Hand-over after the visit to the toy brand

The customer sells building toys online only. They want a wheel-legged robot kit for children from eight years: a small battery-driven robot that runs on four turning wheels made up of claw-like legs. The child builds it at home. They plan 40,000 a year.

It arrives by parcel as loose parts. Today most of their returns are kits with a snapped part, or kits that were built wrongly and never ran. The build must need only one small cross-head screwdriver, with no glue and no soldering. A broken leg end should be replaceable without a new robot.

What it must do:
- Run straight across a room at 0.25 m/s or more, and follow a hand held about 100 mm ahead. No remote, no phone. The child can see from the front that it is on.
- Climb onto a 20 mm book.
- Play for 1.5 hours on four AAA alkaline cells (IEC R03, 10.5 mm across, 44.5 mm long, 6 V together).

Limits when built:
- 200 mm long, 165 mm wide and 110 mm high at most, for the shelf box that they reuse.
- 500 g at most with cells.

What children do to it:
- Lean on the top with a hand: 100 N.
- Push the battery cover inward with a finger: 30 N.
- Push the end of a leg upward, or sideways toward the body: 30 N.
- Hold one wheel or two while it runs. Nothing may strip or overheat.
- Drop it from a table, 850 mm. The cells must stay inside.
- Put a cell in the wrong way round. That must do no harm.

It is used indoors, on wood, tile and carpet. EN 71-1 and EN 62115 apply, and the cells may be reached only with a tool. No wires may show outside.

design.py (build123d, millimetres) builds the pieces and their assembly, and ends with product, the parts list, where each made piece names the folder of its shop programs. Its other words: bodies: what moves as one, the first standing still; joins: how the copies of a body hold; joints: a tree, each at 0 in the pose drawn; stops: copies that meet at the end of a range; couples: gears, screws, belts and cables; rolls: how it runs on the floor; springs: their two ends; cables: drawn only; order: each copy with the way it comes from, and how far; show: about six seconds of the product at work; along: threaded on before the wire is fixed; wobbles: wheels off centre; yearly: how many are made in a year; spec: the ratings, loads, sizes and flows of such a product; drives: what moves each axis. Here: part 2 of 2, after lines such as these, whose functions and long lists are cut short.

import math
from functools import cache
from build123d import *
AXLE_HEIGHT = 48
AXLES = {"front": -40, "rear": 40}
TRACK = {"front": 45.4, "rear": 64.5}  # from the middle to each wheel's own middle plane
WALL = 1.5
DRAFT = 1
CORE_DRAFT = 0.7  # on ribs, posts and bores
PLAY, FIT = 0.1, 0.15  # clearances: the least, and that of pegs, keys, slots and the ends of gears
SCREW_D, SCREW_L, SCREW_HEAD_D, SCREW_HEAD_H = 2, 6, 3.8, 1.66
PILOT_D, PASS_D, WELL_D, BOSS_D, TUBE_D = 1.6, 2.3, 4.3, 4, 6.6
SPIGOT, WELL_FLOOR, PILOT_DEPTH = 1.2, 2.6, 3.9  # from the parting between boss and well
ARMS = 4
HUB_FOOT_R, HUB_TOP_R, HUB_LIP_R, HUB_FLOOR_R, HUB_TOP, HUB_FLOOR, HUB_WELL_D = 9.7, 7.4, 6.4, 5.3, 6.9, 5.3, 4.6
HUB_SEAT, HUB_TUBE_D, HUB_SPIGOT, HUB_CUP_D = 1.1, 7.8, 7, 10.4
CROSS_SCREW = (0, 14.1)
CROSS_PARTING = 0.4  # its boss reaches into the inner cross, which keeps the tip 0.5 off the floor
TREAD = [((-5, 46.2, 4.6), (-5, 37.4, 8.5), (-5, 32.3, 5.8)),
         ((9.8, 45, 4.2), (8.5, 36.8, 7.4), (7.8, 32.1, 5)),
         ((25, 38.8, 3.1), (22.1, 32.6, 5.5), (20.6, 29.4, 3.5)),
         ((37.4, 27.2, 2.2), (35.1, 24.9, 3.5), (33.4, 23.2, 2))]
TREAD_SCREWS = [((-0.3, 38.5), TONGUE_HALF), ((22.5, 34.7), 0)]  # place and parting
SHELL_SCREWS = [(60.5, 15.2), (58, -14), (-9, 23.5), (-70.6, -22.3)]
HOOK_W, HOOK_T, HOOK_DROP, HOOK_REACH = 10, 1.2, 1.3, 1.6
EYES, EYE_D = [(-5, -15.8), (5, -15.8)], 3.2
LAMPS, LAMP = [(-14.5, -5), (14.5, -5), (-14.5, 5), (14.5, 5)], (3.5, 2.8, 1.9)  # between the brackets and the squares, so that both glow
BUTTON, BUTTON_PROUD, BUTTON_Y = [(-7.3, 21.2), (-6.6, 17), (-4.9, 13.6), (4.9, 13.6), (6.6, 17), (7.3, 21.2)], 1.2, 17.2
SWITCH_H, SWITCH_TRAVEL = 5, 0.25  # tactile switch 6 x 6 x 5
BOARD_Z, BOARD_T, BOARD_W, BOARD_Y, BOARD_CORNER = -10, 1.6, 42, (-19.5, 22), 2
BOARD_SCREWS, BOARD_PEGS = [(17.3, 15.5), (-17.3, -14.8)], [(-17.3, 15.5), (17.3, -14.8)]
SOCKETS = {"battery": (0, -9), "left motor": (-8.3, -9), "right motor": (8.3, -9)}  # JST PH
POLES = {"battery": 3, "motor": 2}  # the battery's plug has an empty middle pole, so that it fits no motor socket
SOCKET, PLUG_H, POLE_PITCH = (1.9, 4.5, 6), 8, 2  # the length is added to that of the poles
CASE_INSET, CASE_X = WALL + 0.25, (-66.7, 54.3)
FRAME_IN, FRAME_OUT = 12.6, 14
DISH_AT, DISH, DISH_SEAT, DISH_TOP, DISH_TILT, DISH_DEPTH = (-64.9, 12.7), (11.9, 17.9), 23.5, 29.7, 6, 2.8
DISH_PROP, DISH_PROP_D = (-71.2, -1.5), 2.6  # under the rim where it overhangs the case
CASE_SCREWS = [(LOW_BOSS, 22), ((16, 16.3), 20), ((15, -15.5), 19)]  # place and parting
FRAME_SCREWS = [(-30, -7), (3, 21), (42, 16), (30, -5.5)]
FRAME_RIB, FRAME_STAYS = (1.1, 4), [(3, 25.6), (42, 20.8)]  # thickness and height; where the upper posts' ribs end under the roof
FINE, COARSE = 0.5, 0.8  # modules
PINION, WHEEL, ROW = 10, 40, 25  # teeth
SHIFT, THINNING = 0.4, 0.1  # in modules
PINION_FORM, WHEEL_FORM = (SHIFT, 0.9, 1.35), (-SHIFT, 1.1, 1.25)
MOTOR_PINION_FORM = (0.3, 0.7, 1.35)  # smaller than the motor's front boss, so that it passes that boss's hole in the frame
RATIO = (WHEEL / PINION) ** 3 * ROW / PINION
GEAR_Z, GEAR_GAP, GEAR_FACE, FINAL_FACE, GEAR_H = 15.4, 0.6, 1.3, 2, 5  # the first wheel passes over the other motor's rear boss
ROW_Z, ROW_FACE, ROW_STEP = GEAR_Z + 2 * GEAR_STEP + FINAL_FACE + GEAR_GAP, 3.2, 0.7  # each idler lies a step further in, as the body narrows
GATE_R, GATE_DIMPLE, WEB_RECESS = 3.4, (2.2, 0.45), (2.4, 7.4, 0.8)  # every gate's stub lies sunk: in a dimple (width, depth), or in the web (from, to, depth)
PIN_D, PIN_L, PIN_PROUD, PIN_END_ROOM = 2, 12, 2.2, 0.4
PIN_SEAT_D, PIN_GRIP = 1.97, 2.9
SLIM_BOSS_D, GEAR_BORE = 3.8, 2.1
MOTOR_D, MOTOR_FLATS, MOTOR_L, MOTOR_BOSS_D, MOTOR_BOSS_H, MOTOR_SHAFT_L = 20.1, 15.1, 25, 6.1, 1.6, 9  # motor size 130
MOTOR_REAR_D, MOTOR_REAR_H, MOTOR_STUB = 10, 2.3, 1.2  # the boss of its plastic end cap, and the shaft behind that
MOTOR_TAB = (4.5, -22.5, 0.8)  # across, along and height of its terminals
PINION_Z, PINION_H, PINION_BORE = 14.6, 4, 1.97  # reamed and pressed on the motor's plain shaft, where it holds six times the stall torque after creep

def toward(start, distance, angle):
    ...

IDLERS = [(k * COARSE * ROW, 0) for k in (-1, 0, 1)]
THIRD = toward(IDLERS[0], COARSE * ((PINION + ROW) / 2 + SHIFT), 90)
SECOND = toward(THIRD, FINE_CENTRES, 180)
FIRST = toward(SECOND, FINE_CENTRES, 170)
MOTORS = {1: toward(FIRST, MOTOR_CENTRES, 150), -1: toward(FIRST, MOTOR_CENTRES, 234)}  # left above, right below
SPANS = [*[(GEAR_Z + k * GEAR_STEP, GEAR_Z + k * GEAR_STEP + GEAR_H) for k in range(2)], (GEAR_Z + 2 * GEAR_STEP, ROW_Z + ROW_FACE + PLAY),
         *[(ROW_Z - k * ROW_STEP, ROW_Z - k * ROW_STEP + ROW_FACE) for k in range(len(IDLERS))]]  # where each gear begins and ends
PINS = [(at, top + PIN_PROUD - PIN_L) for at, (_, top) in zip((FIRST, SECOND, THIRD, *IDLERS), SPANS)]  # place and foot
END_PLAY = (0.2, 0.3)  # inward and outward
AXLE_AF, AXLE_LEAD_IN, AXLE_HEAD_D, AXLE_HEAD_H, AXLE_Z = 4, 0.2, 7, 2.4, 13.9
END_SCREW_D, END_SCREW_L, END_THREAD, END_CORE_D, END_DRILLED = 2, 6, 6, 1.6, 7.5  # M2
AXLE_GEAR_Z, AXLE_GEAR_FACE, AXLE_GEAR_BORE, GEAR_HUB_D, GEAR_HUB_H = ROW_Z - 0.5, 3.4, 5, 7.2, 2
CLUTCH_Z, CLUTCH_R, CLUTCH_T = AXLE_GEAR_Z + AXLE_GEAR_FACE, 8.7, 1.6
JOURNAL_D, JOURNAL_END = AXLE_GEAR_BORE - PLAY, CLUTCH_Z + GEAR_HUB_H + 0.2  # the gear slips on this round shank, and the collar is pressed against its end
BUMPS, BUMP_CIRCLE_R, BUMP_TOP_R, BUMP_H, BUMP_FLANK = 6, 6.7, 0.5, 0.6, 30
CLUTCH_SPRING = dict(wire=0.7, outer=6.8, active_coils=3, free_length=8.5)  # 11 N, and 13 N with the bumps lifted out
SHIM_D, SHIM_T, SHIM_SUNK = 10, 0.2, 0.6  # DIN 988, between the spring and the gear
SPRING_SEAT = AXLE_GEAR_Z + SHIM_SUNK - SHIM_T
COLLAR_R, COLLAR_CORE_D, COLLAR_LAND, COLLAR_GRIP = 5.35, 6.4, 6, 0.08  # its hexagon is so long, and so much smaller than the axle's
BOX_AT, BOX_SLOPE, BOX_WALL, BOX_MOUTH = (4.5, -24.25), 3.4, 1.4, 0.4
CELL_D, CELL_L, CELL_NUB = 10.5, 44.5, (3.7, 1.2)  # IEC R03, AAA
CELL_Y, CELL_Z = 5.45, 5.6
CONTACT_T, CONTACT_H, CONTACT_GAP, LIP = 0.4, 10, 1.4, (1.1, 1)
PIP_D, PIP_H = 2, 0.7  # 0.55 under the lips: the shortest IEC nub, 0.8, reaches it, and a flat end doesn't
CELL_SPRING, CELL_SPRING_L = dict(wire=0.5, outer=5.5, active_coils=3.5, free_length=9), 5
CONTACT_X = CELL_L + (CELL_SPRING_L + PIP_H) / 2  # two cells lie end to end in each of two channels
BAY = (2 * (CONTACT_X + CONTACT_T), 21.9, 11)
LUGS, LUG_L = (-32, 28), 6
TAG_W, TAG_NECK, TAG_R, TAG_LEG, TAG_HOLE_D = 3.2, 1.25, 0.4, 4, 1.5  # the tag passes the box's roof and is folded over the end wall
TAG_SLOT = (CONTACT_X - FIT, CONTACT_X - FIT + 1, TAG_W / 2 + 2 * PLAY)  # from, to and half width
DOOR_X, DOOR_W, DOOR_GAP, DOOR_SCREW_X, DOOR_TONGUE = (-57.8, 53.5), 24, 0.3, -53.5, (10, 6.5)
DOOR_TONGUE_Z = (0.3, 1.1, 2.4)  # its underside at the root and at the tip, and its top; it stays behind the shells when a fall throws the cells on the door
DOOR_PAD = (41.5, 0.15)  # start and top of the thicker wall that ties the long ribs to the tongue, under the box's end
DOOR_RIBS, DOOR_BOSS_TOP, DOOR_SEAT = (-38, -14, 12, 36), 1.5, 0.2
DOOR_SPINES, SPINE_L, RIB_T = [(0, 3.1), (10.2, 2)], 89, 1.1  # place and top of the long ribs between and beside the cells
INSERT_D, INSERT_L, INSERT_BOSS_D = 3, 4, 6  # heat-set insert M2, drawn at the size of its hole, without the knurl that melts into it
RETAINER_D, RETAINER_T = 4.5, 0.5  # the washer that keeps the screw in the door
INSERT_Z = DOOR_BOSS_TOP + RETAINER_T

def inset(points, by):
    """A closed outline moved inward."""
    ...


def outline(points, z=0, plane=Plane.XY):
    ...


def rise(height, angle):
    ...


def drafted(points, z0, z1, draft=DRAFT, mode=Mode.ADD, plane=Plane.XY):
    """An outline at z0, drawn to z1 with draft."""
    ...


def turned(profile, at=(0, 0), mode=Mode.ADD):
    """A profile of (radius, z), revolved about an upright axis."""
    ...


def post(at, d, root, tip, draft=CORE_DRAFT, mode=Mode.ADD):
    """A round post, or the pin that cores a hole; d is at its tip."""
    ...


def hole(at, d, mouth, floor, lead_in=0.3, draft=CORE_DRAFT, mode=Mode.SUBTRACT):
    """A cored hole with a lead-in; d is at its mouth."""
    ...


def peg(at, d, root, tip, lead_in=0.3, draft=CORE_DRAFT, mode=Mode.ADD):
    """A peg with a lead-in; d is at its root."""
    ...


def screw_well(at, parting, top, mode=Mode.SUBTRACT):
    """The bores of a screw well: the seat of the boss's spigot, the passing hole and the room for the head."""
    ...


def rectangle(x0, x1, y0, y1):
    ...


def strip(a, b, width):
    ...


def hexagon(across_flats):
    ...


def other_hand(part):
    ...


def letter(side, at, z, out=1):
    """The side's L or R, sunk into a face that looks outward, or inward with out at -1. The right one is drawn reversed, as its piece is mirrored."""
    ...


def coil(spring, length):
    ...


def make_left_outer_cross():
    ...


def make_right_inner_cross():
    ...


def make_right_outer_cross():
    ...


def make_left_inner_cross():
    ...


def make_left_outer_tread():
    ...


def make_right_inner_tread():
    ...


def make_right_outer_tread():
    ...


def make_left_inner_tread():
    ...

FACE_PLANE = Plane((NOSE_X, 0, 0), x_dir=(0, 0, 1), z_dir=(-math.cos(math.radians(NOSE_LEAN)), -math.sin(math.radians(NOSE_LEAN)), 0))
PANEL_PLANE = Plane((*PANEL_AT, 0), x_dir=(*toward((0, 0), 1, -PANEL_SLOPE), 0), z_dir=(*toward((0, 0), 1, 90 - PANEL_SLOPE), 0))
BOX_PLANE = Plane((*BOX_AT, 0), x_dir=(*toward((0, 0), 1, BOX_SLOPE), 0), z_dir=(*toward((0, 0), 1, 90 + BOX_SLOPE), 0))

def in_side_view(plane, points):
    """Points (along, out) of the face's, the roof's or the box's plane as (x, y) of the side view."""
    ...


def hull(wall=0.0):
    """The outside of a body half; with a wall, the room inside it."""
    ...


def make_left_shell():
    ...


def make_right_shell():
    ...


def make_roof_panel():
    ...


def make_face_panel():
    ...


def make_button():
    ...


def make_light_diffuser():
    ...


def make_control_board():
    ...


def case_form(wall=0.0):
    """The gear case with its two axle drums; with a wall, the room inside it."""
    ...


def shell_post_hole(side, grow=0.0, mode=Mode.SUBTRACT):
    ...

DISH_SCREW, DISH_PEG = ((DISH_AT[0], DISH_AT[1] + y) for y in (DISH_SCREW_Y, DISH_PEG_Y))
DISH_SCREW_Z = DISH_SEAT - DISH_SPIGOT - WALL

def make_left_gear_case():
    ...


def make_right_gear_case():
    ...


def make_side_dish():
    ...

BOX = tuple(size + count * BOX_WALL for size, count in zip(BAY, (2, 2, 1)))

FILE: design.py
@cache
def frame(side):
    """The inner wall of one side: it carries the gear pins and axles, and with its twin the motors and the battery box."""
    with BuildPart() as plate:
        add(case_form())
        split(bisect_by=Plane.XY.offset(FRAME_OUT), keep=Keep.BOTTOM)
        back = BOARD_Z - BOARD_T
        drafted([*in_side_view(FACE_PLANE, [(20, back), (-17, back)]), (CASE_X[0] + 1, -16), (CASE_X[0] + 1, 27)], FRAME_IN, FRAME_OUT, 0)  # backs the board
        thick, high = FRAME_RIB
        for ends in [*zip(FRAME_SCREWS, FRAME_SCREWS[1:] + FRAME_SCREWS[:1]), *zip(FRAME_SCREWS[1:3], FRAME_STAYS)]:  # ribs join the posts inside,
            drafted(strip(*ends, thick), FRAME_IN - high, FRAME_IN, -0.5)
        for ends in ((CASE_SCREWS[0][0], FRAME_SCREWS[0]), (CASE_SCREWS[2][0], FRAME_SCREWS[3])):  # and tie the case's lower screws to them outside
            drafted(strip(*ends, thick), FRAME_OUT + high, FRAME_OUT, -0.5)
        for (at, foot), (low, _) in zip(PINS, SPANS):
            post(at, SLIM_BOSS_D if at in (SECOND, THIRD) else BOSS_D, FRAME_OUT, low - FIT)  # a wheel's teeth pass the slim ones
            if foot - 1 < FRAME_IN:
                post(at, BOSS_D, FRAME_IN, foot - 1)
            hole(at, PIN_SEAT_D + 2 * rise(low - FIT - 0.3 - foot - PIN_GRIP, CORE_DRAFT), low - FIT, foot + PIN_GRIP)
            post(at, PIN_SEAT_D, foot + PIN_GRIP, foot, 0, Mode.SUBTRACT)
        for x in AXLES.values():
            post((x, 0), AXLE_HEAD_D + 2.8, FRAME_OUT, AXLE_Z + AXLE_HEAD_H + 0.3)
            hole((x, 0), AXLE_HEAD_D + 2 * PLAY, AXLE_Z + AXLE_HEAD_H + 0.3, AXLE_Z - END_PLAY[0])
        for at, parting in CASE_SCREWS:
            post(at, BOSS_D, FRAME_OUT, parting + SPIGOT)
            hole(at, PILOT_D, parting + SPIGOT, FRAME_OUT + 0.4)
        for at in FRAME_SCREWS:
            if side > 0:
                post(at, BOSS_D, FRAME_IN, -SPIGOT)
                hole(at, PILOT_D, -SPIGOT, 6)
                post(at, SCREW_D - 0.2, FRAME_OUT + high, 6 + WALL, mode=Mode.SUBTRACT)
            else:
                post(at, TUBE_D, FRAME_IN, 0)
                screw_well(at, 0, FRAME_OUT + high)
        hole(MOTORS[side], MOTOR_BOSS_D + PLAY, FRAME_IN, FRAME_OUT)  # the front boss of this side's 130 motor,
        hole(MOTORS[-side], MOTOR_REAR_D + 2 * PLAY, FRAME_IN, FRAME_OUT)  # and the end cap of the other
        x, y = MOTORS[side]
        near = y + side * (MOTOR_FLATS / 2 + PLAY)
        drafted(rectangle(x - 6, x + 6, near, near + side * 1.2), FRAME_IN, FRAME_IN - 3, 0)  # a rib on the motor's flat keeps it from turning
        post(DISH_PROP, DISH_PROP_D, FRAME_OUT, DISH_SEAT - PLAY)
        for x in LUGS:  # slots that carry the battery box
            slot = inset(rectangle(x - LUG_L / 2, x + LUG_L / 2, BAY[2], BOX[2]), -FIT)
            drafted(in_side_view(BOX_PLANE, slot), FRAME_OUT, FRAME_IN, -3, Mode.SUBTRACT)
        shell_post_hole(side)
        letter(side, (-28, 6), FRAME_IN, -1)  # in sight as the motors go in
    return plate.part


def make_left_frame():
    return frame(1)


def make_right_frame():
    return other_hand(frame(-1))


# ---------------------------------------------------------------- gears, axles and clutches

def toothed(module, teeth, shift=0.0, head=1.0, foot=1.25):
    """An involute gear's outline, 20 degrees, with a tooth on the x axis."""
    pressure = math.radians(20)
    pitch = module * teeth / 2
    base, root, tip = pitch * math.cos(pressure), pitch - module * (foot - shift), pitch + module * (head + shift)
    start = max(base, root)

    def half_tooth(r):
        angle = math.acos(min(base / r, 1))
        return math.degrees((math.pi / 2 + 2 * shift * math.tan(pressure) - THINNING) / teeth + math.tan(pressure) - pressure - math.tan(angle) + angle)

    edges = []
    for k in range(teeth):
        def at(r, way, tooth=k):
            return toward((0, 0), r, 360 / teeth * tooth + way * half_tooth(r))
        flank = (start, 0.55 * start + 0.45 * tip, tip)
        edges += [Edge.make_three_point_arc(*[at(r, way) for r in flank]) for way in (-1, 1)]
        edges += [Edge.make_line(at(root, way), at(start, way)) for way in (-1, 1) if root < start]
        edges += [Edge.make_line(at(tip, -1), at(tip, 1)), Edge.make_line(at(root, 1), at(root, -1, k + 1))]
    return Face(Wire(edges))


def teeth(z0, z1, *gear):
    extrude(toothed(*gear).moved(Pos(0, 0, z0)), z1 - z0, dir=(0, 0, 1))


def bore(d, height):
    turned([(0, 0), (d / 2 + 0.15, 0), (d / 2, 0.15), (d / 2, height), (0, height)], mode=Mode.SUBTRACT)


def make_motor_pinion():
    with BuildPart() as pinion:
        teeth(0, PINION_H, FINE, PINION, *MOTOR_PINION_FORM)
        bore(PINION_BORE, PINION_H)
    return pinion.part


def compound(module, face, height):
    with BuildPart() as gear:
        teeth(0, face, FINE, WHEEL, *WHEEL_FORM)
        teeth(face, height, module, PINION, *PINION_FORM)
        bore(GEAR_BORE, height)
        wide, deep = GATE_DIMPLE
        post((GATE_R, 0), wide, 0, deep, 15, Mode.SUBTRACT)
    return gear.part


def make_reduction_gear():
    return compound(FINE, GEAR_FACE, GEAR_H)


def make_final_gear():
    return compound(COARSE, FINAL_FACE, SPANS[2][1] - SPANS[2][0])


def web_recess(inside, outside, face, floor):
    turned([(inside, face), (inside + 0.2, floor), (outside - 0.2, floor), (outside, face)], mode=Mode.SUBTRACT)


def make_idler_gear():
    inside, outside, deep = WEB_RECESS
    with BuildPart() as gear:
        teeth(0, ROW_FACE, COARSE, ROW)
        bore(GEAR_BORE, ROW_FACE)
        web_recess(inside, outside, 0, deep)
        web_recess(inside, outside, ROW_FACE, ROW_FACE - deep)
    return gear.part


def clutch_bumps(z, grow, mode):
    """Shallow cones that climb out of their hollows at about 0.075 N m greased and 0.12 dry. A step asks 0.05 of a wheel, and the motor gives 0.17 in front and 0.14 at the rear."""
    foot_r = BUMP_TOP_R + (BUMP_H + grow) / math.tan(math.radians(BUMP_FLANK))
    with Locations((0, 0, z)):
        with PolarLocations(BUMP_CIRCLE_R, BUMPS):
            Cone(BUMP_TOP_R, foot_r, BUMP_H + grow, align=(Align.CENTER, Align.CENTER, Align.MAX), mode=mode)


def make_axle_gear():
    with BuildPart() as gear:
        teeth(0, AXLE_GEAR_FACE, COARSE, ROW)
        peg((0, 0), GEAR_HUB_D, AXLE_GEAR_FACE, AXLE_GEAR_FACE + GEAR_HUB_H, 0.2)
        post((0, 0), 2 * WEB_RECESS[1], 0, SHIM_SUNK, 15, Mode.SUBTRACT)
        hole((0, 0), AXLE_GEAR_BORE, SHIM_SUNK, AXLE_GEAR_FACE + GEAR_HUB_H, 0.2, 0)
        clutch_bumps(AXLE_GEAR_FACE, 0.06, Mode.SUBTRACT)
    return gear.part


def clutch_collar(axle):
    """The black sleeve between gear case and wheel: outer journal of the axle, driven half of its clutch, and a hoop round the wheel's tube."""
    length, shoulder = TRACK[axle] - HUB_FLOOR - PLAY - CLUTCH_Z, JOURNAL_END - CLUTCH_Z
    end = COLLAR_R - rise(length - CLUTCH_T, 0.5)
    with BuildPart() as collar:
        turned([(0, 0), (CLUTCH_R, 0), (CLUTCH_R, CLUTCH_T), (COLLAR_R, CLUTCH_T), (end, length - 0.4), (end - 0.4, length), (0, length)])
        hole((0, 0), GEAR_HUB_D + 2 * FIT, 0, shoulder)
        hole((0, 0), HUB_TUBE_D + PLAY, length, length - HUB_SPIGOT - 2 * PLAY)
        post((0, 0), COLLAR_CORE_D, length, shoulder + COLLAR_LAND, mode=Mode.SUBTRACT)
        extrude(outline(hexagon(AXLE_AF - COLLAR_GRIP), shoulder), COLLAR_LAND, dir=(0, 0, 1), mode=Mode.SUBTRACT)
        clutch_bumps(0, 0, Mode.ADD)
    return collar.part


def make_front_clutch_collar():
    return clutch_collar("front")


def make_rear_clutch_collar():
    return clutch_collar("rear")


def axle_length(axle):
    return TRACK[axle] + HUB_SEAT - AXLE_Z


def hexagon_axle(axle):
    length, shoulder = axle_length(axle), JOURNAL_END - AXLE_Z
    with BuildPart() as shaft:
        turned([(0, 0), (AXLE_HEAD_D / 2 - 0.3, 0), (AXLE_HEAD_D / 2, 0.3), (AXLE_HEAD_D / 2, AXLE_HEAD_H), (JOURNAL_D / 2, AXLE_HEAD_H), (JOURNAL_D / 2, shoulder), (0, shoulder)])
        extrude(outline(hexagon(AXLE_AF), shoulder), length - shoulder, dir=(0, 0, 1))
        turned([(AXLE_AF / 2 - AXLE_LEAD_IN, length), (AXLE_AF / 2 + 1, length), (AXLE_AF / 2 + 1, length - 1 - AXLE_LEAD_IN)], mode=Mode.SUBTRACT)
        core, floor = END_CORE_D / 2, length - END_DRILLED
        turned([(0, length), (END_SCREW_D / 2, length), (END_SCREW_D / 2, length - END_THREAD), (core, length - END_THREAD), (core, floor), (0, floor - 0.48)], mode=Mode.SUBTRACT)  # M2
    return shaft.part


def make_front_axle():
    return hexagon_axle("front")


def make_rear_axle():
    return hexagon_axle("rear")


CLUTCH_SPRING_L = SPRING_SEAT - AXLE_Z - AXLE_HEAD_H


def make_clutch_spring():
    return coil(CLUTCH_SPRING, CLUTCH_SPRING_L)


# ---------------------------------------------------------------- battery box

CONTACT_W = (BAY[1] - CONTACT_GAP) / 2  # an end contact reaches from the middle rib to the side wall
TAG_Y = (CONTACT_W + CONTACT_GAP) / 2
CONTACTS = [(1, 0), (-1, -TAG_Y), (-1, TAG_Y)]  # end and middle of the bridge, the plus and the minus contact


def make_battery_box():
    (length, width, depth), (long, wide, high) = BAY, BOX
    with BuildPart() as box:
        drafted(rectangle(-long / 2, long / 2, -wide / 2, wide / 2), high, BOX_MOUTH, CORE_DRAFT)
        drafted(rectangle(-length / 2, length / 2, -width / 2, width / 2), depth, 0, -CORE_DRAFT, Mode.SUBTRACT)
        drafted(rectangle(4 - CONTACT_X, CONTACT_X - 4, -0.55, 0.55), depth, depth - 2.5, CORE_DRAFT)
        near, far = CONTACT_X - FIT - LIP[0], CONTACT_X - FIT
        for end in (-1, 1):
            for side in (-1, 1):  # lips hold the contacts, and keep a reversed cell off them
                drafted(rectangle(end * near, end * far, side * (width / 2 - LIP[1]), side * (width / 2 + 0.8)), depth, depth - CONTACT_H, 0.5)
        rib, wing = CONTACT_GAP / 2, CONTACT_GAP / 2 + LIP[1]
        drafted([(-near, -wing), (-far, -wing), (-far, -rib), (-length / 2 - 0.8, -rib), (-length / 2 - 0.8, rib), (-far, rib), (-far, wing), (-near, wing)], depth, depth - CONTACT_H, 0.5)
        drafted(rectangle(near, far, -wing, wing), depth, depth - CONTACT_H, 0.5)  # the middle lip of the bridge
        start, stop, half = TAG_SLOT
        for end, y in CONTACTS:
            drafted(rectangle(end * start, end * stop, y - half, y + half), depth, high, 0, Mode.SUBTRACT)
        reach = FRAME_OUT - 2 * PLAY
        for x in LUGS:
            drafted(rectangle(x - LUG_L / 2, x + LUG_L / 2, -reach, reach), high, depth, 0)
        drafted(rectangle(DOOR_SCREW_X, 0.8 - long / 2, -0.6, 0.6), high, INSERT_Z, 0.5)
        post((DOOR_SCREW_X, 0), INSERT_BOSS_D, high, INSERT_Z)
        post((DOOR_SCREW_X, 0), INSERT_D - 0.3, INSERT_Z, high, mode=Mode.SUBTRACT)
        post((DOOR_SCREW_X, 0), INSERT_D, INSERT_Z, INSERT_Z + INSERT_L + 1, 0, Mode.SUBTRACT)
    return box.part


def make_battery_door():
    (front, rear), (wide, reach), (root, tip, back), (pad, pad_top) = DOOR_X, DOOR_TONGUE, DOOR_TONGUE_Z, DOOR_PAD
    with BuildPart() as room:
        add(BOX_PLANE.to_local_coords(hull(WALL)))
        for y, top in DOOR_SPINES:
            drafted(rectangle(-SPINE_L / 2, SPINE_L / 2, -y - RIB_T / 2, -y + RIB_T / 2), top, -8, -0.5, Mode.SUBTRACT)
        drafted(rectangle(pad, rear + 1, -DOOR_W, DOOR_W), pad_top, -8, -0.5, Mode.SUBTRACT)
    with BuildPart() as door:
        add(BOX_PLANE.to_local_coords(hull()))
        add(room.part, mode=Mode.SUBTRACT)
        drafted(rectangle(front, rear, -DOOR_W / 2, DOOR_W / 2), 3.5, -8, CORE_DRAFT, Mode.INTERSECT)
        mirror(about=Plane.XZ)
        for x in DOOR_RIBS:  # keep the cells in their channels
            drafted(rectangle(x - RIB_T / 2, x + RIB_T / 2, -DOOR_SPINES[1][0], DOOR_SPINES[1][0]), -1.8, CELL_Z - CELL_D / 2 - PLAY, CORE_DRAFT)
        with BuildSketch(Plane.XZ):
            with BuildLine():
                Polyline((rear - 4, -0.5), (rear - 0.1, -0.5), (rear - 0.1, root), (rear + reach - 0.5, tip - 0.35), (rear + reach, tip), (rear + reach, back), (rear - 1, back), close=True)
            make_face()
        extrude(amount=wide / 2, both=True)
        post((DOOR_SCREW_X, 0), TUBE_D, -0.5, DOOR_BOSS_TOP, DRAFT)
        post((DOOR_SCREW_X, 0), WELL_D, -2, DOOR_SEAT, DRAFT, Mode.SUBTRACT)
        post((DOOR_SCREW_X, 0), PASS_D, 0, DOOR_BOSS_TOP, 0, Mode.SUBTRACT)
    return door.part


TAG_BEND = math.pi / 2 * (TAG_R + CONTACT_T / 2)
TAG_L = TAG_NECK + TAG_BEND + TAG_LEG
TAG_HOLE, PIP_Y = (0, TAG_L - TAG_W / 2), CELL_Z - BAY[2]
BRIDGE, END = (BAY[1], (-CELL_Y, CELL_Y)), (CONTACT_W, (0,))  # width of the slot, and where the pips are


def contact_outline(width):
    """A contact's blank, as corners with their radii."""
    edge = width / 2 - FIT
    half = [(edge, -CONTACT_H, 0.4), (edge, 0, 0.4), (TAG_W / 2, 0, 0.2), (TAG_W / 2, TAG_L, 0.6)]
    return half + [(-x, y, r) for x, y, r in half[::-1]]


def contact_blank(width, pips):
    with BuildPart() as plate:
        with BuildSketch() as blank:
            add(outline([corner[:2] for corner in contact_outline(width)]))
            for x, y, r in contact_outline(width):
                fillet(blank.vertices().sort_by_distance((x, y, 0))[0], r)
            with Locations(TAG_HOLE):
                Circle(TAG_HOLE_D / 2, mode=Mode.SUBTRACT)
        extrude(amount=CONTACT_T)
        for x in pips:
            for z, mode in ((CONTACT_T, Mode.ADD), (0, Mode.SUBTRACT)):
                turned([(0, z), (PIP_D / 2 + PIP_H, z), (PIP_D / 2, z + PIP_H), (0, z + PIP_H)], (x, PIP_Y), mode)
    return plate.part


def folded_contact(width, pips):
    fold = Axis((0, TAG_NECK, -TAG_R), (-1, 0, 0))
    with BuildPart() as leg:
        add(contact_blank(width, pips))
        split(bisect_by=Plane.XZ.offset(-TAG_NECK - TAG_BEND), keep=Keep.BOTTOM)
    with BuildPart() as contact:
        add(contact_blank(width, pips))
        split(bisect_by=Plane.XZ.offset(-TAG_NECK))
        revolve(contact.faces().sort_by(Axis.Y)[-1], fold, 90)
        add(leg.part.translate((0, -TAG_BEND, 0)).rotate(fold, 90))
    return contact.part


def make_bridge_contact():
    return folded_contact(*BRIDGE)


def make_end_contact():
    return folded_contact(*END)


def make_cell_spring():
    return coil(CELL_SPRING, CELL_SPRING_L)


# ---------------------------------------------------------------- bought parts

def make_cell():
    r, (nub_d, nub_h) = CELL_D / 2 - 0.1, CELL_NUB
    with BuildPart() as cell:
        turned([(0, 0), (r - 0.4, 0), (r, 0.5), (r, CELL_L - nub_h - 0.5), (r - 0.4, CELL_L - nub_h), (nub_d / 2, CELL_L - nub_h), (nub_d / 2, CELL_L), (0, CELL_L)])
    return cell.part


def cross_recess(top):
    with Locations((0, 0, top)):
        Box(2, 0.5, 1.6, mode=Mode.SUBTRACT)
        Box(0.5, 2, 1.6, mode=Mode.SUBTRACT)


def make_tapping_screw():
    r, head = SCREW_D / 2, SCREW_HEAD_D / 2
    with BuildPart() as screw:
        turned([(0, -SCREW_L), (0.2, -SCREW_L), (r, 1.6 - SCREW_L), (r, 0), (head, 0), (head, 0.96), (1.3, SCREW_HEAD_H), (0, SCREW_HEAD_H)])
        cross_recess(SCREW_HEAD_H)
    return screw.part


def make_machine_screw():
    r = END_SCREW_D / 2
    with BuildPart() as screw:
        turned([(0, -END_SCREW_L), (0.75, -END_SCREW_L), (r, 0.24 - END_SCREW_L), (r, 0), (2, 0), (2, 0.72), (1.2, 1.6), (0, 1.6)])
        cross_recess(1.6)
    return screw.part


def ring(outside, z0, z1, inside=END_SCREW_D):
    with BuildPart() as part:
        turned(rectangle(inside / 2, outside / 2, z0, z1))
    return part.part


def make_clutch_shim():
    return ring(SHIM_D, 0, SHIM_T, AXLE_GEAR_BORE)


def make_door_insert():
    return ring(INSERT_D, -INSERT_L, 0)


def make_retaining_washer():
    return ring(RETAINER_D, 0, RETAINER_T)


def make_gear_pin():
    with BuildPart() as pin:
        Cylinder(PIN_D / 2, PIN_L, align=(Align.CENTER, Align.CENTER, Align.MIN))
        chamfer(pin.edges().filter_by(GeomType.CIRCLE), 0.2)
    return pin.part


def make_motor():
    with BuildPart() as motor:
        with BuildSketch():
            Circle(MOTOR_D / 2)
            Rectangle(MOTOR_D, MOTOR_FLATS, mode=Mode.INTERSECT)
        extrude(amount=-MOTOR_L)
        fillet(motor.faces().sort_by(Axis.Z)[-1].edges(), 0.9)
        post((0, 0), MOTOR_BOSS_D, 0, MOTOR_BOSS_H, 0)
        post((0, 0), MOTOR_REAR_D, -MOTOR_L, -MOTOR_L - MOTOR_REAR_H, 0)
        post((0, 0), PIN_D + 0.04, MOTOR_BOSS_H, -MOTOR_L - MOTOR_REAR_H, 0, Mode.SUBTRACT)
        across, along, high = MOTOR_TAB
        with Locations(*[(side * across, MOTOR_FLATS / 2, along) for side in (-1, 1)]):
            Box(2, high, 3, align=(Align.CENTER, Align.MIN, Align.CENTER))  # terminals
    return motor.part


def make_motor_shaft():
    with BuildPart() as shaft:
        peg((0, 0), PIN_D, -MOTOR_L - MOTOR_REAR_H - MOTOR_STUB, MOTOR_SHAFT_L, 0.2, 0)
    return shaft.part


SWITCH_BODY, SWITCH_KNOB = (6, 3.5), (3.5, 2.3)

def make_mode_switch():
    with BuildPart() as switch:
        Box(SWITCH_BODY[0], SWITCH_BODY[0], SWITCH_BODY[1], align=(Align.CENTER, Align.CENTER, Align.MIN))
        with GridLocations(7.4, 4.5, 2, 2):
            Box(1.6, 0.7, 0.3, align=(Align.CENTER, Align.CENTER, Align.MIN))
        post((0, 0), SWITCH_KNOB[0] + PLAY, SWITCH_BODY[1], SWITCH_H - SWITCH_KNOB[1] - SWITCH_TRAVEL, 0, Mode.SUBTRACT)
    return switch.part


def make_mode_switch_plunger():
    with BuildPart() as plunger:
        peg((0, 0), SWITCH_KNOB[0], SWITCH_H - SWITCH_KNOB[1], SWITCH_H, 0.15, 0)
    return plunger.part


def make_infrared_eye():
    with BuildPart() as eye:
        turned([(0, 0), (1.9, 0), (1.9, 1), (1.5, 1), (1.5, 3.7), (0, 3.7)])
        with Locations((0, 0, 3.7)):
            Sphere(1.5)
    return eye.part


def make_lamp():
    with BuildPart() as lamp:
        Box(*LAMP, align=(Align.CENTER, Align.CENTER, Align.MIN))
    return lamp.part


def socket(poles):
    long, wide, high = SOCKET[0] + poles * POLE_PITCH, *SOCKET[1:]
    with BuildPart() as body:
        Box(long, wide, high, align=(Align.CENTER, Align.CENTER, Align.MIN))
        with Locations((0, 0, 1.5)):
            Box(long - 1, wide - 1, high, align=(Align.CENTER, Align.CENTER, Align.MIN), mode=Mode.SUBTRACT)
            Box(1.2, wide, high, align=(Align.CENTER, Align.MIN, Align.MIN), mode=Mode.SUBTRACT)  # keyway
    return body.part


def plug(poles):
    with BuildPart() as body:
        with Locations((0, 0, 1.5)):
            Box(SOCKET[0] + poles * POLE_PITCH - 1, SOCKET[1] - 1, PLUG_H - 1.5, align=(Align.CENTER, Align.CENTER, Align.MIN))
            Box(1.1, SOCKET[1] / 2, PLUG_H - 1.5, align=(Align.CENTER, Align.MIN, Align.MIN))  # key
    return body.part


def make_battery_socket():
    return socket(POLES["battery"])


def make_battery_plug():
    return plug(POLES["battery"])


def make_motor_socket():
    return socket(POLES["motor"])


def make_motor_plug():
    return plug(POLES["motor"])


# ---------------------------------------------------------------- the robot

SIDE_VIEW = Plane((0, 0, AXLE_HEIGHT), (0, 1, 0), (1, 0, 0)).location
FACE, PANEL, BAY_PLACE = (SIDE_VIEW * plane.location for plane in (FACE_PLANE, PANEL_PLANE, BOX_PLANE))
SIDES = {"left": 1, "right": -1}
WHEELS = [(side, axle) for side in SIDES for axle in AXLES]


def on_side(side, at, z, turn=0):
    """The place of a round part on one side, with its own z pointing outward."""
    return SIDE_VIEW * Pos(*at, side * z) * Rot(0, 0, turn) * Rot(90 - 90 * side, 0, 0)


def wheel_place(side, axle):
    return SIDE_VIEW * Pos(AXLES[axle], 0, SIDES[side] * TRACK[axle])


def arm_places(*sides):
    return [(wheel_place(side, axle) * Rot(0, 0, 360 / ARMS * k), SIDES[side]) for side, axle in WHEELS if side in sides for k in range(ARMS)]


def from_inboard(place, side, at, parting):
    return place * Pos(*at, -side * (parting + WELL_FLOOR)) * Rot(90 + 90 * side, 0, 0)


def meshed(at, count, mate, mate_count, mate_turn):
    """The turn that puts a gear's teeth into those of its mate."""
    line = math.degrees(math.atan2(at[1] - mate[1], at[0] - mate[0]))
    return line + 180 - (0.5 - (line - mate_turn) * mate_count / 360) * 360 / count


THIRD_TURN = meshed(THIRD, PINION, IDLERS[0], ROW, 0)
SECOND_TURN = meshed(SECOND, PINION, THIRD, WHEEL, THIRD_TURN)
FIRST_TURN = meshed(FIRST, PINION, SECOND, WHEEL, SECOND_TURN)
MOTOR_PLACES = [on_side(side, MOTORS[side], FRAME_IN) for side in SIDES.values()]
BOARD_PLACE = FACE * Pos(0, 0, BOARD_Z - BOARD_T)
SWITCH_PLACE = FACE * Pos(0, BUTTON_Y, BOARD_Z)
SOCKET_PLACES = [BOARD_PLACE * Pos(*at) * Rot(0, 180, 0) for at in SOCKETS.values()]
CELL_SPRING_PLACES = [BAY_PLACE * Pos(-plus * CONTACT_X, plus * CELL_Y, CELL_Z) * Rot(0, 90 * plus, 0) for plus in (-1, 1)]  # the left channel's plus is in front


def contact_place(end, y):
    return BAY_PLACE * Plane((end * BAY[0] / 2, y, BAY[2]), (0, -end, 0), (-end, 0, 0)).location


if __name__ == "__main__":
    left_outer_cross, left_inner_cross, right_outer_cross, right_inner_cross = make_left_outer_cross(), make_left_inner_cross(), make_right_outer_cross(), make_right_inner_cross()
    left_outer_tread, left_inner_tread, right_outer_tread, right_inner_tread = make_left_outer_tread(), make_left_inner_tread(), make_right_outer_tread(), make_right_inner_tread()
    reduction_gear, final_gear, idler_gear, axle_gear, pinion = make_reduction_gear(), make_final_gear(), make_idler_gear(), make_axle_gear(), make_motor_pinion()
    front_axle, rear_axle, front_collar, rear_collar = make_front_axle(), make_rear_axle(), make_front_clutch_collar(), make_rear_clutch_collar()
    clutch_shim, clutch_spring, cell_spring, cell = make_clutch_shim(), make_clutch_spring(), make_cell_spring(), make_cell()
    screw, machine_screw, gear_pin, motor, motor_shaft = make_tapping_screw(), make_machine_screw(), make_gear_pin(), make_motor(), make_motor_shaft()
    dish, end_contact, eye, lamp, motor_socket, motor_plug = make_side_dish(), make_end_contact(), make_infrared_eye(), make_lamp(), make_motor_socket(), make_motor_plug()
    both = list(SIDES.values())
    assembly = Compound(children=[
        SIDE_VIEW * make_left_shell(),  # Left shell-1
        SIDE_VIEW * make_right_shell(),  # Right shell-1
        PANEL * make_roof_panel(),  # Roof panel-1
        FACE * make_face_panel(),  # Face panel-1
        FACE * make_button(),  # Button-1
        FACE * make_light_diffuser(),  # Light diffuser-1
        BOARD_PLACE * make_control_board(),  # Control board-1
        SWITCH_PLACE * make_mode_switch(),  # Mode switch-1
        SWITCH_PLACE * make_mode_switch_plunger(),  # Mode switch plunger-1
        FACE * Pos(*EYES[0], BOARD_Z) * eye,  # Infrared emitter-1
        FACE * Pos(*EYES[1], BOARD_Z) * eye,  # Infrared receiver-1
        *[FACE * Pos(*at, BOARD_Z) * lamp for at in LAMPS],  # Lamp
        SOCKET_PLACES[0] * make_battery_socket(),  # Battery socket-1
        SOCKET_PLACES[0] * make_battery_plug(),  # Battery plug-1
        *[place * motor_socket for place in SOCKET_PLACES[1:]],  # Motor socket
        *[place * motor_plug for place in SOCKET_PLACES[1:]],  # Motor plug
        SIDE_VIEW * make_left_gear_case(),  # Left gear case-1
        SIDE_VIEW * make_right_gear_case(),  # Right gear case-1
        *[SIDE_VIEW * Pos(*DISH_AT, side * DISH_SEAT) * Rot(0, 90 - 90 * side, 0) * dish for side in both],  # Side dish
        SIDE_VIEW * make_left_frame(),  # Left frame-1
        SIDE_VIEW * make_right_frame(),  # Right frame-1
        *[place * motor for place in MOTOR_PLACES],  # Motor
        *[place * motor_shaft for place in MOTOR_PLACES],  # Motor shaft
        *[on_side(side, MOTORS[side], PINION_Z, meshed(MOTORS[side], PINION, FIRST, WHEEL, FIRST_TURN)) * pinion for side in both],  # Motor pinion
        *[on_side(side, at, foot) * gear_pin for side in both for at, foot in PINS],  # Gear pin
        *[on_side(side, at, low, turn) * reduction_gear for side in both for at, turn, (low, _) in zip((FIRST, SECOND), (FIRST_TURN, SECOND_TURN), SPANS)],  # Reduction gear
        *[on_side(side, THIRD, SPANS[2][0], THIRD_TURN) * final_gear for side in both],  # Final gear
        *[on_side(side, at, low) * idler_gear for side in both for at, (low, _) in zip(IDLERS, SPANS[3:])],  # Idler gear
        *[on_side(SIDES[side], (AXLES[axle], 0), AXLE_GEAR_Z) * axle_gear for side, axle in WHEELS],  # Axle gear
        *[on_side(SIDES[side], (AXLES[axle], 0), SPRING_SEAT) * clutch_shim for side, axle in WHEELS],  # Clutch shim
        *[on_side(SIDES[side], (AXLES[axle], 0), AXLE_Z + AXLE_HEAD_H) * clutch_spring for side, axle in WHEELS],  # Clutch spring
        *[on_side(side, (AXLES["front"], 0), AXLE_Z) * front_axle for side in both],  # Front axle
        *[on_side(side, (AXLES["rear"], 0), AXLE_Z) * rear_axle for side in both],  # Rear axle
        *[on_side(side, (AXLES["front"], 0), CLUTCH_Z) * front_collar for side in both],  # Front clutch collar
        *[on_side(side, (AXLES["rear"], 0), CLUTCH_Z) * rear_collar for side in both],  # Rear clutch collar
        BAY_PLACE * make_battery_box(),  # Battery box-1
        BAY_PLACE * make_battery_door(),  # Battery door-1
        contact_place(*CONTACTS[0]) * make_bridge_contact(),  # Bridge contact-1
        *[contact_place(*at) * end_contact for at in CONTACTS[1:]],  # End contact
        *[place * cell_spring for place in CELL_SPRING_PLACES],  # Cell spring
        *[place * Pos(0, 0, CELL_SPRING_L + k * CELL_L) * cell for place in CELL_SPRING_PLACES for k in range(2)],  # Cell
        *[wheel_place("left", axle) * left_outer_cross for axle in AXLES],  # Left outer cross
        *[wheel_place("left", axle) * left_inner_cross for axle in AXLES],  # Left inner cross
        *[wheel_place("right", axle) * right_outer_cross for axle in AXLES],  # Right outer cross
        *[wheel_place("right", axle) * right_inner_cross for axle in AXLES],  # Right inner cross
        *[place * left_outer_tread for place, _ in arm_places("left")],  # Left outer tread
        *[place * left_inner_tread for place, _ in arm_places("left")],  # Left inner tread
        *[place * right_outer_tread for place, _ in arm_places("right")],  # Right outer tread
        *[place * right_inner_tread for place, _ in arm_places("right")],  # Right inner tread
        *[from_inboard(place, side, at, parting) * screw for place, side in arm_places(*SIDES) for at, parting in TREAD_SCREWS],  # Tread screw
        *[from_inboard(place, side, CROSS_SCREW, CROSS_PARTING) * screw for place, side in arm_places(*SIDES)],  # Cross screw
        *[on_side(SIDES[side], (AXLES[axle], 0), TRACK[axle] + HUB_SEAT + WALL) * machine_screw for side, axle in WHEELS],  # Patch-locked wheel screw
        *[on_side(-1, at, WELL_FLOOR) * screw for at in SHELL_SCREWS],  # Shell screw
        *[on_side(-1, at, WELL_FLOOR) * screw for at in FRAME_SCREWS],  # Frame screw
        *[on_side(side, at, parting + WELL_FLOOR) * screw for side in both for at, parting in CASE_SCREWS],  # Case screw
        *[on_side(side, DISH_SCREW, DISH_SCREW_Z) * Rot(180, 0, 0) * screw for side in both],  # Dish screw
        *[BOARD_PLACE * Pos(*at) * Rot(180, 0, 0) * screw for at in BOARD_SCREWS],  # Board screw
        BAY_PLACE * Pos(DOOR_SCREW_X, 0, DOOR_SEAT) * Rot(180, 0, 0) * machine_screw,  # Door screw-1
        BAY_PLACE * Pos(DOOR_SCREW_X, 0, DOOR_BOSS_TOP) * make_retaining_washer(),  # Retaining washer-1
        BAY_PLACE * Pos(DOOR_SCREW_X, 0, INSERT_Z) * Rot(180, 0, 0) * make_door_insert(),  # Door insert-1
    ])


YELLOW, BLACK, NATURAL = "#ffc20e plastic", "#1c1c1e plastic", "white plastic"


def made(names, material, finish):
    return {name: {"folder": name.lower().replace(" ", "_"), "material": material, "finish": finish} for name in names}


MOTOR_NAME = "small brushed DC motor 130, 6 V, 12500 rpm, with side terminals and 100 nF across them"
SWITCH_NAME = "tactile switch 6 x 6 x 5, surface mount, 1.6 N"
PIECES = {
    **made(["Left shell", "Right shell", "Roof panel", "Battery door", "Left outer cross", "Left inner cross", "Right outer cross", "Right inner cross"], "ABS", YELLOW),
    **made(["Face panel", "Button", "Left gear case", "Right gear case", "Side dish", "Left frame", "Right frame", "Battery box",
            "Left outer tread", "Left inner tread", "Right outer tread", "Right inner tread"], "ABS", BLACK),
    **made(["Light diffuser"], "PC", NATURAL),
    **made(["Motor pinion", "Reduction gear", "Final gear", "Idler gear", "Axle gear"], "acetal (POM)", NATURAL),
    **made(["Front clutch collar", "Rear clutch collar"], "acetal (POM)", BLACK),
    **made(["Front axle", "Rear axle"], "cold-heading steel C10C", "zinc steel"),
    **made(["Clutch spring"], "spring steel", "zinc steel"),
    **made(["Cell spring"], "spring steel", "nickel"),
    **{name: {**piece, "set": True} for name, piece in made(["Bridge contact", "End contact"], "steel DC01", "nickel").items()},  # soft, to be folded: the coil springs press
    **made(["Control board"], "FR4", "green plastic"),
    "Motor": {"bought": MOTOR_NAME, "material": "steel", "finish": "zinc steel", "grams": 16.6},
    "Motor shaft": {"bought": MOTOR_NAME, "material": "steel", "finish": "steel", "grams": 0.3},
    "Mode switch": {"bought": SWITCH_NAME, "material": "PA6", "finish": "black plastic", "grams": 0.25},
    "Mode switch plunger": {"bought": SWITCH_NAME, "material": "acetal (POM)", "finish": "grey plastic", "grams": 0.04},
    "Infrared emitter": {"bought": "infrared LED 3 mm, 940 nm, 50 mA", "material": "epoxy", "finish": "#30304a plastic", "grams": 0.1},
    "Infrared receiver": {"bought": "phototransistor 3 mm, 940 nm, with daylight filter", "material": "epoxy", "finish": "black plastic", "grams": 0.1},
    "Lamp": {"bought": "amber LED 3.5 x 2.8 x 1.9, surface mount, 20 mA", "material": "PA6", "finish": NATURAL, "grams": 0.03},
    "Battery socket": {"bought": "board socket JST B3B-PH-K, 3 poles, 2 A", "material": "PA6", "finish": NATURAL, "grams": 0.2},
    "Battery plug": {"bought": "keyed plug JST PHR-3, crimped on two leads of 26 AWG, 2 A", "material": "PA6", "finish": NATURAL, "grams": 0.1},
    "Motor socket": {"bought": "board socket JST B2B-PH-K, 2 poles, 2 A", "material": "PA6", "finish": NATURAL, "grams": 0.15},
    "Motor plug": {"bought": "keyed plug JST PHR-2, crimped on two leads of 26 AWG, 2 A", "material": "PA6", "finish": NATURAL, "grams": 0.1},
    "Cell": {"bought": "alkaline cell AAA (LR03), 1.5 V, 1.2 Ah", "material": "steel", "finish": "#b87333 paint", "grams": 11.5},
    "Gear pin": {"bought": "ISO2338 2x12"},
    "Clutch shim": {"bought": "shim ring 5 x 10 x 0.2, steel, DIN 988", "material": "steel", "finish": "steel", "grams": 0.09},
    "Patch-locked wheel screw": {"bought": "ISO7045 M2x6"},  # with a dry nylon patch: liquid thread lock would crack the ABS
    "Door screw": {"bought": "ISO7045 M2x6"},
    "Door insert": {"bought": "INSERT M2x4"},
    "Retaining washer": {"bought": "push-on retaining washer for M2, nylon, 4.5 x 0.5", "material": "PA6", "finish": NATURAL, "grams": 0.01},
    **{f"{name} screw": {"bought": "TAPPING 2x6"} for name in ("Tread", "Cross", "Shell", "Frame", "Case", "Dish", "Board")},
}

ACROSS = [1, 0, 0]  # every axle and pin
LEFT, RIGHT = {"from": ACROSS, "travel": 60}, {"from": [-1, 0, 0], "travel": 60}
OUTBOARD, INBOARD = {"left": LEFT, "right": RIGHT}, {"left": RIGHT, "right": LEFT}


def spot(place, *point):
    return [round(c, 3) for c in (place * Pos(*point)).position]


def way(place, *direction):
    return [round(c, 5) for c in (place * Pos(*direction)).position - place.position]


def copies(name, count, group=0):
    """The copies of a piece that belong to one side, wheel or arm."""
    return [f"{name}-{group * count + k + 1}" for k in range(count)]


def put(names, source):
    return {"put": names.split(", ") if isinstance(names, str) else names, **source}


def along(place, *direction, travel=30):
    return {"from": way(place, *direction), "travel": travel}


bodies, joints, couples, stops, springs, joins = {"body": []}, [], [], [], [], []
gear_steps, wheel_steps, tyres = {}, [], []


def hinge(name, moving, at):
    bodies[name] = moving
    joints.append({"name": name, "type": "hinge", "on": "body", "moves": name, "at": at, "axis": ACROSS})


for w, (side, axle) in enumerate(WHEELS):
    wheel, hand, s = f"{side} {axle} wheel", side.title(), list(SIDES).index(side)
    outer, inner = (f"{hand} {half} cross-{w % 2 + 1}" for half in ("outer", "inner"))
    outer_treads, inner_treads = (copies(f"{hand} {half} tread", ARMS, w % 2) for half in ("outer", "inner"))
    cross_screws, tread_screws, end_screw = copies("Cross screw", ARMS, w), copies("Tread screw", ARMS * len(TREAD_SCREWS), w), f"Patch-locked wheel screw-{w + 1}"
    shaft = [f"{axle.title()} axle-{s + 1}", f"Clutch spring-{w + 1}", f"Clutch shim-{w + 1}", f"Axle gear-{w + 1}", f"{axle.title()} clutch collar-{s + 1}"]  # the gear turns with the wheel only until its clutch slips
    hinge(wheel, [outer, inner, *outer_treads, *inner_treads, *shaft, end_screw, *cross_screws, *tread_screws], spot(wheel_place(side, axle), 0, 0, 0))
    joins.append([shaft[-1], shaft[0], "press"])  # at the factory, so that each clutch goes in as a unit; in use the wheel backs the collar
    ends = [[wheel, spot(on_side(SIDES[side], (AXLES[axle], 0), z), 0, 0, 0)] for z in (AXLE_Z + AXLE_HEAD_H, SPRING_SEAT)]
    springs.append({"copy": shaft[1], "from": ends[0], "to": ends[1]})
    clutch = f"{side} {axle} clutch"
    gear_steps[side, axle] = [{"group": clutch, "steps": [{"put": shaft[:1]}, *[put([name], OUTBOARD[side]) for name in shaft[1:]]]}, put(["@" + clutch], OUTBOARD[side])]
    tyres.append([wheel, *outer_treads, *inner_treads])
    wheel_steps.append({"group": wheel, "steps": [{"put": [outer]}, put([inner], INBOARD[side]), put(cross_screws, INBOARD[side]),
                                                  put(outer_treads, OUTBOARD[side]), put(inner_treads, INBOARD[side]), put(tread_screws, INBOARD[side])]})
    wheel_steps += [put(["@" + wheel], OUTBOARD[side]), put([end_screw], OUTBOARD[side])]

drive_steps, motor_steps = [], []  # pins, teeth, bumps and journals are greased with silicone before each case is shut
for s, side in enumerate(SIDES):
    idlers, (first, second) = copies("Idler gear", len(IDLERS), s), copies("Reduction gear", 2, s)
    final, pinion_copy, shaft, dish_copy = (f"{name}-{s + 1}" for name in ("Final gear", "Motor pinion", "Motor shaft", "Side dish"))
    case = f"{side.title()} gear case-1"
    row = [(f"{side} front wheel", f"Axle gear-{2 * s + 1}"), *[(f"{side} idler {k + 1}", idler) for k, idler in enumerate(idlers)], (f"{side} rear wheel", f"Axle gear-{2 * s + 2}")]
    train = [row[1], (f"{side} final gear", final), (f"{side} second gear", second), (f"{side} first gear", first), (f"{side} rotor", pinion_copy)]
    for (name, gear), at in zip(row[1:-1] + train[1:], [*IDLERS, THIRD, SECOND, FIRST, MOTORS[SIDES[side]]]):
        hinge(name, [gear], spot(SIDE_VIEW, *at, SIDES[side] * FRAME_OUT))
    bodies[f"{side} rotor"].append(shaft)
    for chain, ratios in ((row, [-1] * 4), (train, [-ROW / PINION] + [-WHEEL / PINION] * 3)):
        couples += [{"follows": b, "drive": a, "ratio": ratio, "between": [gear_b, gear_a]} for (a, gear_a), (b, gear_b), ratio in zip(chain, chain[1:], ratios)]
    joins += [[pinion_copy, shaft, "press"], *[[pin, f"{side.title()} frame-1", "press"] for pin in copies("Gear pin", len(PINS), s)]]
    motor_steps.append({"group": f"{side} motor", "steps": [{"put": [f"Motor-{s + 1}", shaft]}, put([pinion_copy], OUTBOARD[side])]})
    drive_steps += [put(names, OUTBOARD[side]) for names in ([first], [second], [final], *[[idler] for idler in idlers])]
    drive_steps += gear_steps[side, "front"] + gear_steps[side, "rear"]
    drive_steps.append({"group": f"{side} case", "steps": [{"put": [case]}, put([dish_copy], OUTBOARD[side]), put([f"Dish screw-{s + 1}"], INBOARD[side])]})
    drive_steps += [put(names, OUTBOARD[side]) for names in ([f"@{side} case"], copies("Case screw", len(CASE_SCREWS), s))]

bodies["button"] = ["Button-1", "Mode switch plunger-1"]  # the cap only rests on the plunger, and can float out to the face
joints.append({"name": "button", "type": "slide", "on": "body", "moves": "button", "at": spot(FACE, 0, BUTTON_Y, 0), "axis": way(FACE, 0, 0, -1), "range": [0, SWITCH_TRAVEL]})
stops += [{"joint": "button", "at": SWITCH_TRAVEL, "between": ["Mode switch plunger-1", "Mode switch-1"]}]  # the switch holds its own plunger at rest
ON_BOARD = ["Mode switch-1", "Infrared emitter-1", "Infrared receiver-1", *copies("Lamp", len(LAMPS)), "Battery socket-1", *copies("Motor socket", 2)]
PLUGS = ["Battery plug-1", *copies("Motor plug", 2)]  # they hang on the leads of box and motors, and go in as the face is offered up
joins += [[name, "Control board-1", "solder"] for name in ON_BOARD]
joins += [[name, "Battery box-1", "stake"] for name in ("Bridge contact-1", "End contact-1", "End contact-2")]  # their tags are folded over
joins += [["Door insert-1", "Battery box-1", "press"]]  # set with heat
joins += [["Cell spring-1", "Bridge contact-1", "solder"], ["Cell spring-2", "End contact-2", "solder"]]

FRONT, BEHIND, BELOW = along(FACE, 0, 0, 1), along(FACE, 0, 0, -1), along(BAY_PLACE, 0, 0, -1)
order = [
    *motor_steps,
    {"group": "bridge", "steps": [{"put": ["Bridge contact-1"]}, put("Cell spring-1", along(BAY_PLACE, -1, 0, 0))]},
    {"group": "minus", "steps": [{"put": ["End contact-2"]}, put("Cell spring-2", along(BAY_PLACE, 1, 0, 0))]},
    {"group": "box", "steps": [{"put": ["Battery box-1"]}, put("Door insert-1", BELOW), put("@bridge", BELOW), put("@minus", BELOW), put("End contact-1", BELOW)]},
    {"group": "board", "steps": [{"put": ["Control board-1"]}, put("Mode switch-1, Mode switch plunger-1", FRONT), put(ON_BOARD[1:-3], FRONT), put(ON_BOARD[-3:], BEHIND)]},
    {"group": "face", "steps": [{"put": ["Face panel-1"]}, *[put(names, BEHIND) for names in ("Button-1", "Light diffuser-1", "@board", copies("Board screw", len(BOARD_SCREWS)), PLUGS)]]},
    {"group": "right frame", "steps": [{"put": ["Right frame-1"]}, put(copies("Gear pin", len(PINS), 1), RIGHT)]},
    {"put": ["Left frame-1"]}, put(copies("Gear pin", len(PINS)), LEFT),
    *[put(names, RIGHT) for names in ("@left motor", "@right motor", "@box", "@right frame", copies("Frame screw", len(FRAME_SCREWS)))],
    *drive_steps,
    put("@face", FRONT), put("Left shell-1", LEFT), put("Roof panel-1", {"path": [[-HOOK_W / 2 - 0.3, 0, 0], [0, 0, 30]]}), put("Right shell-1", RIGHT), put(copies("Shell screw", len(SHELL_SCREWS)), RIGHT),
    *[put([name], BELOW) for name in copies("Cell", 4)],
    {"group": "door", "steps": [{"put": ["Battery door-1"]}, put("Door screw-1", BELOW), put("Retaining washer-1", along(BAY_PLACE, 0, 0, 1))]},
    put("@door", {**along(BAY_PLACE, -1, 0, -0.7), "turn": {"at": spot(BAY_PLACE, DOOR_X[1], 0, -1), "axis": ACROSS, "angle": 25}}),  # the captive screw is driven as the door swings shut
    *wheel_steps,
]


def lead(socket, pole, colour, *run):
    """A wire of 26 AWG from a pole, so many half pitches off the middle of its plug, through points and headings of the side view."""
    x, y = SOCKETS[socket]
    start = ["body", spot(BOARD_PLACE, x + pole * POLE_PITCH / 2, y, -PLUG_H), way(FACE, 0, 0, -1)]
    return {"d": 1, "finish": f"{colour} rubber", "through": [start, *[["body", spot(SIDE_VIEW, *point), way(SIDE_VIEW, *heading)] for point, heading in run]]}


def terminal(side, which):
    across, back, high = MOTOR_TAB
    x, y = MOTORS[side]
    return x + which * across, y + side * (MOTOR_FLATS / 2 + high + 0.45), side * (FRAME_IN + back)


def up_and_over(z, which):
    """From under the lower motor, up in a loop behind both and forward onto a terminal of the upper one."""
    end = terminal(1, which)
    return [((-44, -4.4, z), (1, 0.1, 0)), ((-24, 12, z), (0, 1, 0)), ((-33, 27, z), (-1, 0.4, 0)), ((-44, end[1] - 0.6, z + (end[2] - z) * (which + 1) / 3), (-1, 0.15, 0)), (end, (-1, 0, 0))]


def back_and_up(z, which):
    """Aft under the lower motor, round and forward again onto one of its terminals."""
    end = terminal(-1, which)
    return [((-54, -8, z), (1, -0.2, 0)), ((-40, -10.6, z), (1, 0, 0)), ((-36.2, -6.8, z), (0, 1, 0)), ((-40, end[1] - 0.6, z), (-1, 0, 0)), (end, (-1, 0, 0))]


def back_and_down(side):
    """Aft over the battery box, round and forward again onto a contact's tag."""
    x, y, z = BOX_PLANE.from_local_coords((-BAY[0] / 2 - TAG_R - TAG_LEG + TAG_W / 2, -side * TAG_Y, BAY[2] + TAG_NECK + TAG_R + CONTACT_T + 0.45))
    return [((-40, -5, side * 2), (1, 0, 0)), ((-35.5, -9, side * 3), (0, -1, side * 0.3)), ((-40, y + 0.6, z - side), (-1, -0.1, side * 0.3)), ((x, y, z), (-1, 0, 0))]


# Rails: four AAA cells in series give 6 V, through a reverse-polarity transistor and a 0.75 A resettable fuse on the board; 0.35 A on a level floor, 1.15 A with both motors held.
#   6 V feeds the two bridges of the DRV8847 (1 A each), the infrared emitter (20 mA) and a 3.3 V regulator (20 mA) for the controller, the four lamps (3 mA each) and the receiver.
#   A shunt of 0.27 ohm limits each bridge to 0.55 A, about half of what its motor draws stalled. The fuse is for a short; the controller ends a stall:
#   both shunts feed its analogue input LOAD, which follows the pulses of a chopping bridge. It takes the highest of 32 readings of each while the other bridge
#   brakes for 2 ms, and puts the bridges to sleep after 2 s over 0.4 A, or after ten minutes without a press. Its watchdog does the same if the program hangs.
# Left motor: bridge A, left motor socket, blue and white leads.  Right motor: bridge B, right motor socket, green and yellow leads.
# L and R are printed on the board beside the motor sockets, and on a sleeve round each motor's leads.
# Infrared emitter: transistor on the board.  Infrared receiver: analogue input.  Mode switch: wake-up input; a long press puts both bridges to sleep.
# Each lead has a loop of slack, so that it is plugged in with the face held clear of the frames.
cables = [
    lead("battery", 2, "red", *back_and_down(1)),
    lead("battery", -2, "black", *back_and_down(-1)),
    lead("left motor", -1, "blue", *up_and_over(SOCKETS["left motor"][0] - POLE_PITCH / 2, 1)),
    lead("left motor", 1, "white", *up_and_over(SOCKETS["left motor"][0] + POLE_PITCH / 2, -1)),
    lead("right motor", 1, "green", *back_and_up(SOCKETS["right motor"][0] + POLE_PITCH / 2, 1)),
    lead("right motor", -1, "yellow", *back_and_up(SOCKETS["right motor"][0] - POLE_PITCH / 2, -1)),
]

MOTOR_RPM, MOTOR_RATED, MOTOR_PEAK = 9600, 0.0007, 0.0018  # under load; N m at best efficiency and at the current limit
EFFICIENCY = 0.9 ** 7  # seven meshes lead to the rear axle, five to the front one
TURN = round(2 * math.pi * AXLE_HEIGHT)
PRESS = [{"move": {"button": SWITCH_TRAVEL}, "seconds": 0.2}, {"move": {"button": 0}, "light": True, "seconds": 0.2}]

product = {
    "name": "Wheel-leg robot kit",
    "yearly": 40000,
    "pieces": PIECES,
    "bodies": bodies,
    "joins": joins,
    "joints": joints,
    "stops": stops,
    "couples": couples,
    "springs": springs,
    "drives": [{"joint": f"{side} front wheel", "by": [f"Motor-{s + 1}", f"Motor shaft-{s + 1}"], "rated": round(MOTOR_RATED * RATIO * EFFICIENCY, 3),
                "peak": round(MOTOR_PEAK * RATIO * EFFICIENCY, 3), "speed": MOTOR_RPM * 6 / RATIO} for s, side in enumerate(SIDES)],
    "rolls": {"along": [0, -1, 0], "wheels": tyres, "wobbles": True},  # the rims are centred but broken, and the body bobs 1.7 mm
    "cables": cables,
    "order": order,
    "show": [
        *PRESS,
        {"move": {"roll": 2 * TURN}, "seconds": 2.2, "steady": True},
        *PRESS,
        {"move": {"roll": TURN}, "seconds": 1.1, "steady": True},
        {"move": {"roll": 1.25 * TURN}, "seconds": 0.6},
        {"move": {"roll": 0}, "seconds": 1.4, "steady": True},
    ],
    "spec": {"size": [150, 170, 100], "grams": 380, "volts": 6, "watts": 2.6, "run_hours": 1.5, "use": "toy",
             "loads": [{"on": "Roof panel-1", "newtons": 100, "way": [0, 0, -1]}, {"on": "Battery door-1", "newtons": 30, "way": [0, 0, 1]},
                       *[{"on": "Left outer tread-5", "newtons": 30, "way": to, "at": spot(wheel_place("left", "rear"), *TREAD[-1][1][:2])} for to in ([0, 0, 1], [-1, 0, 0])]]},  # a child's hand and finger
}
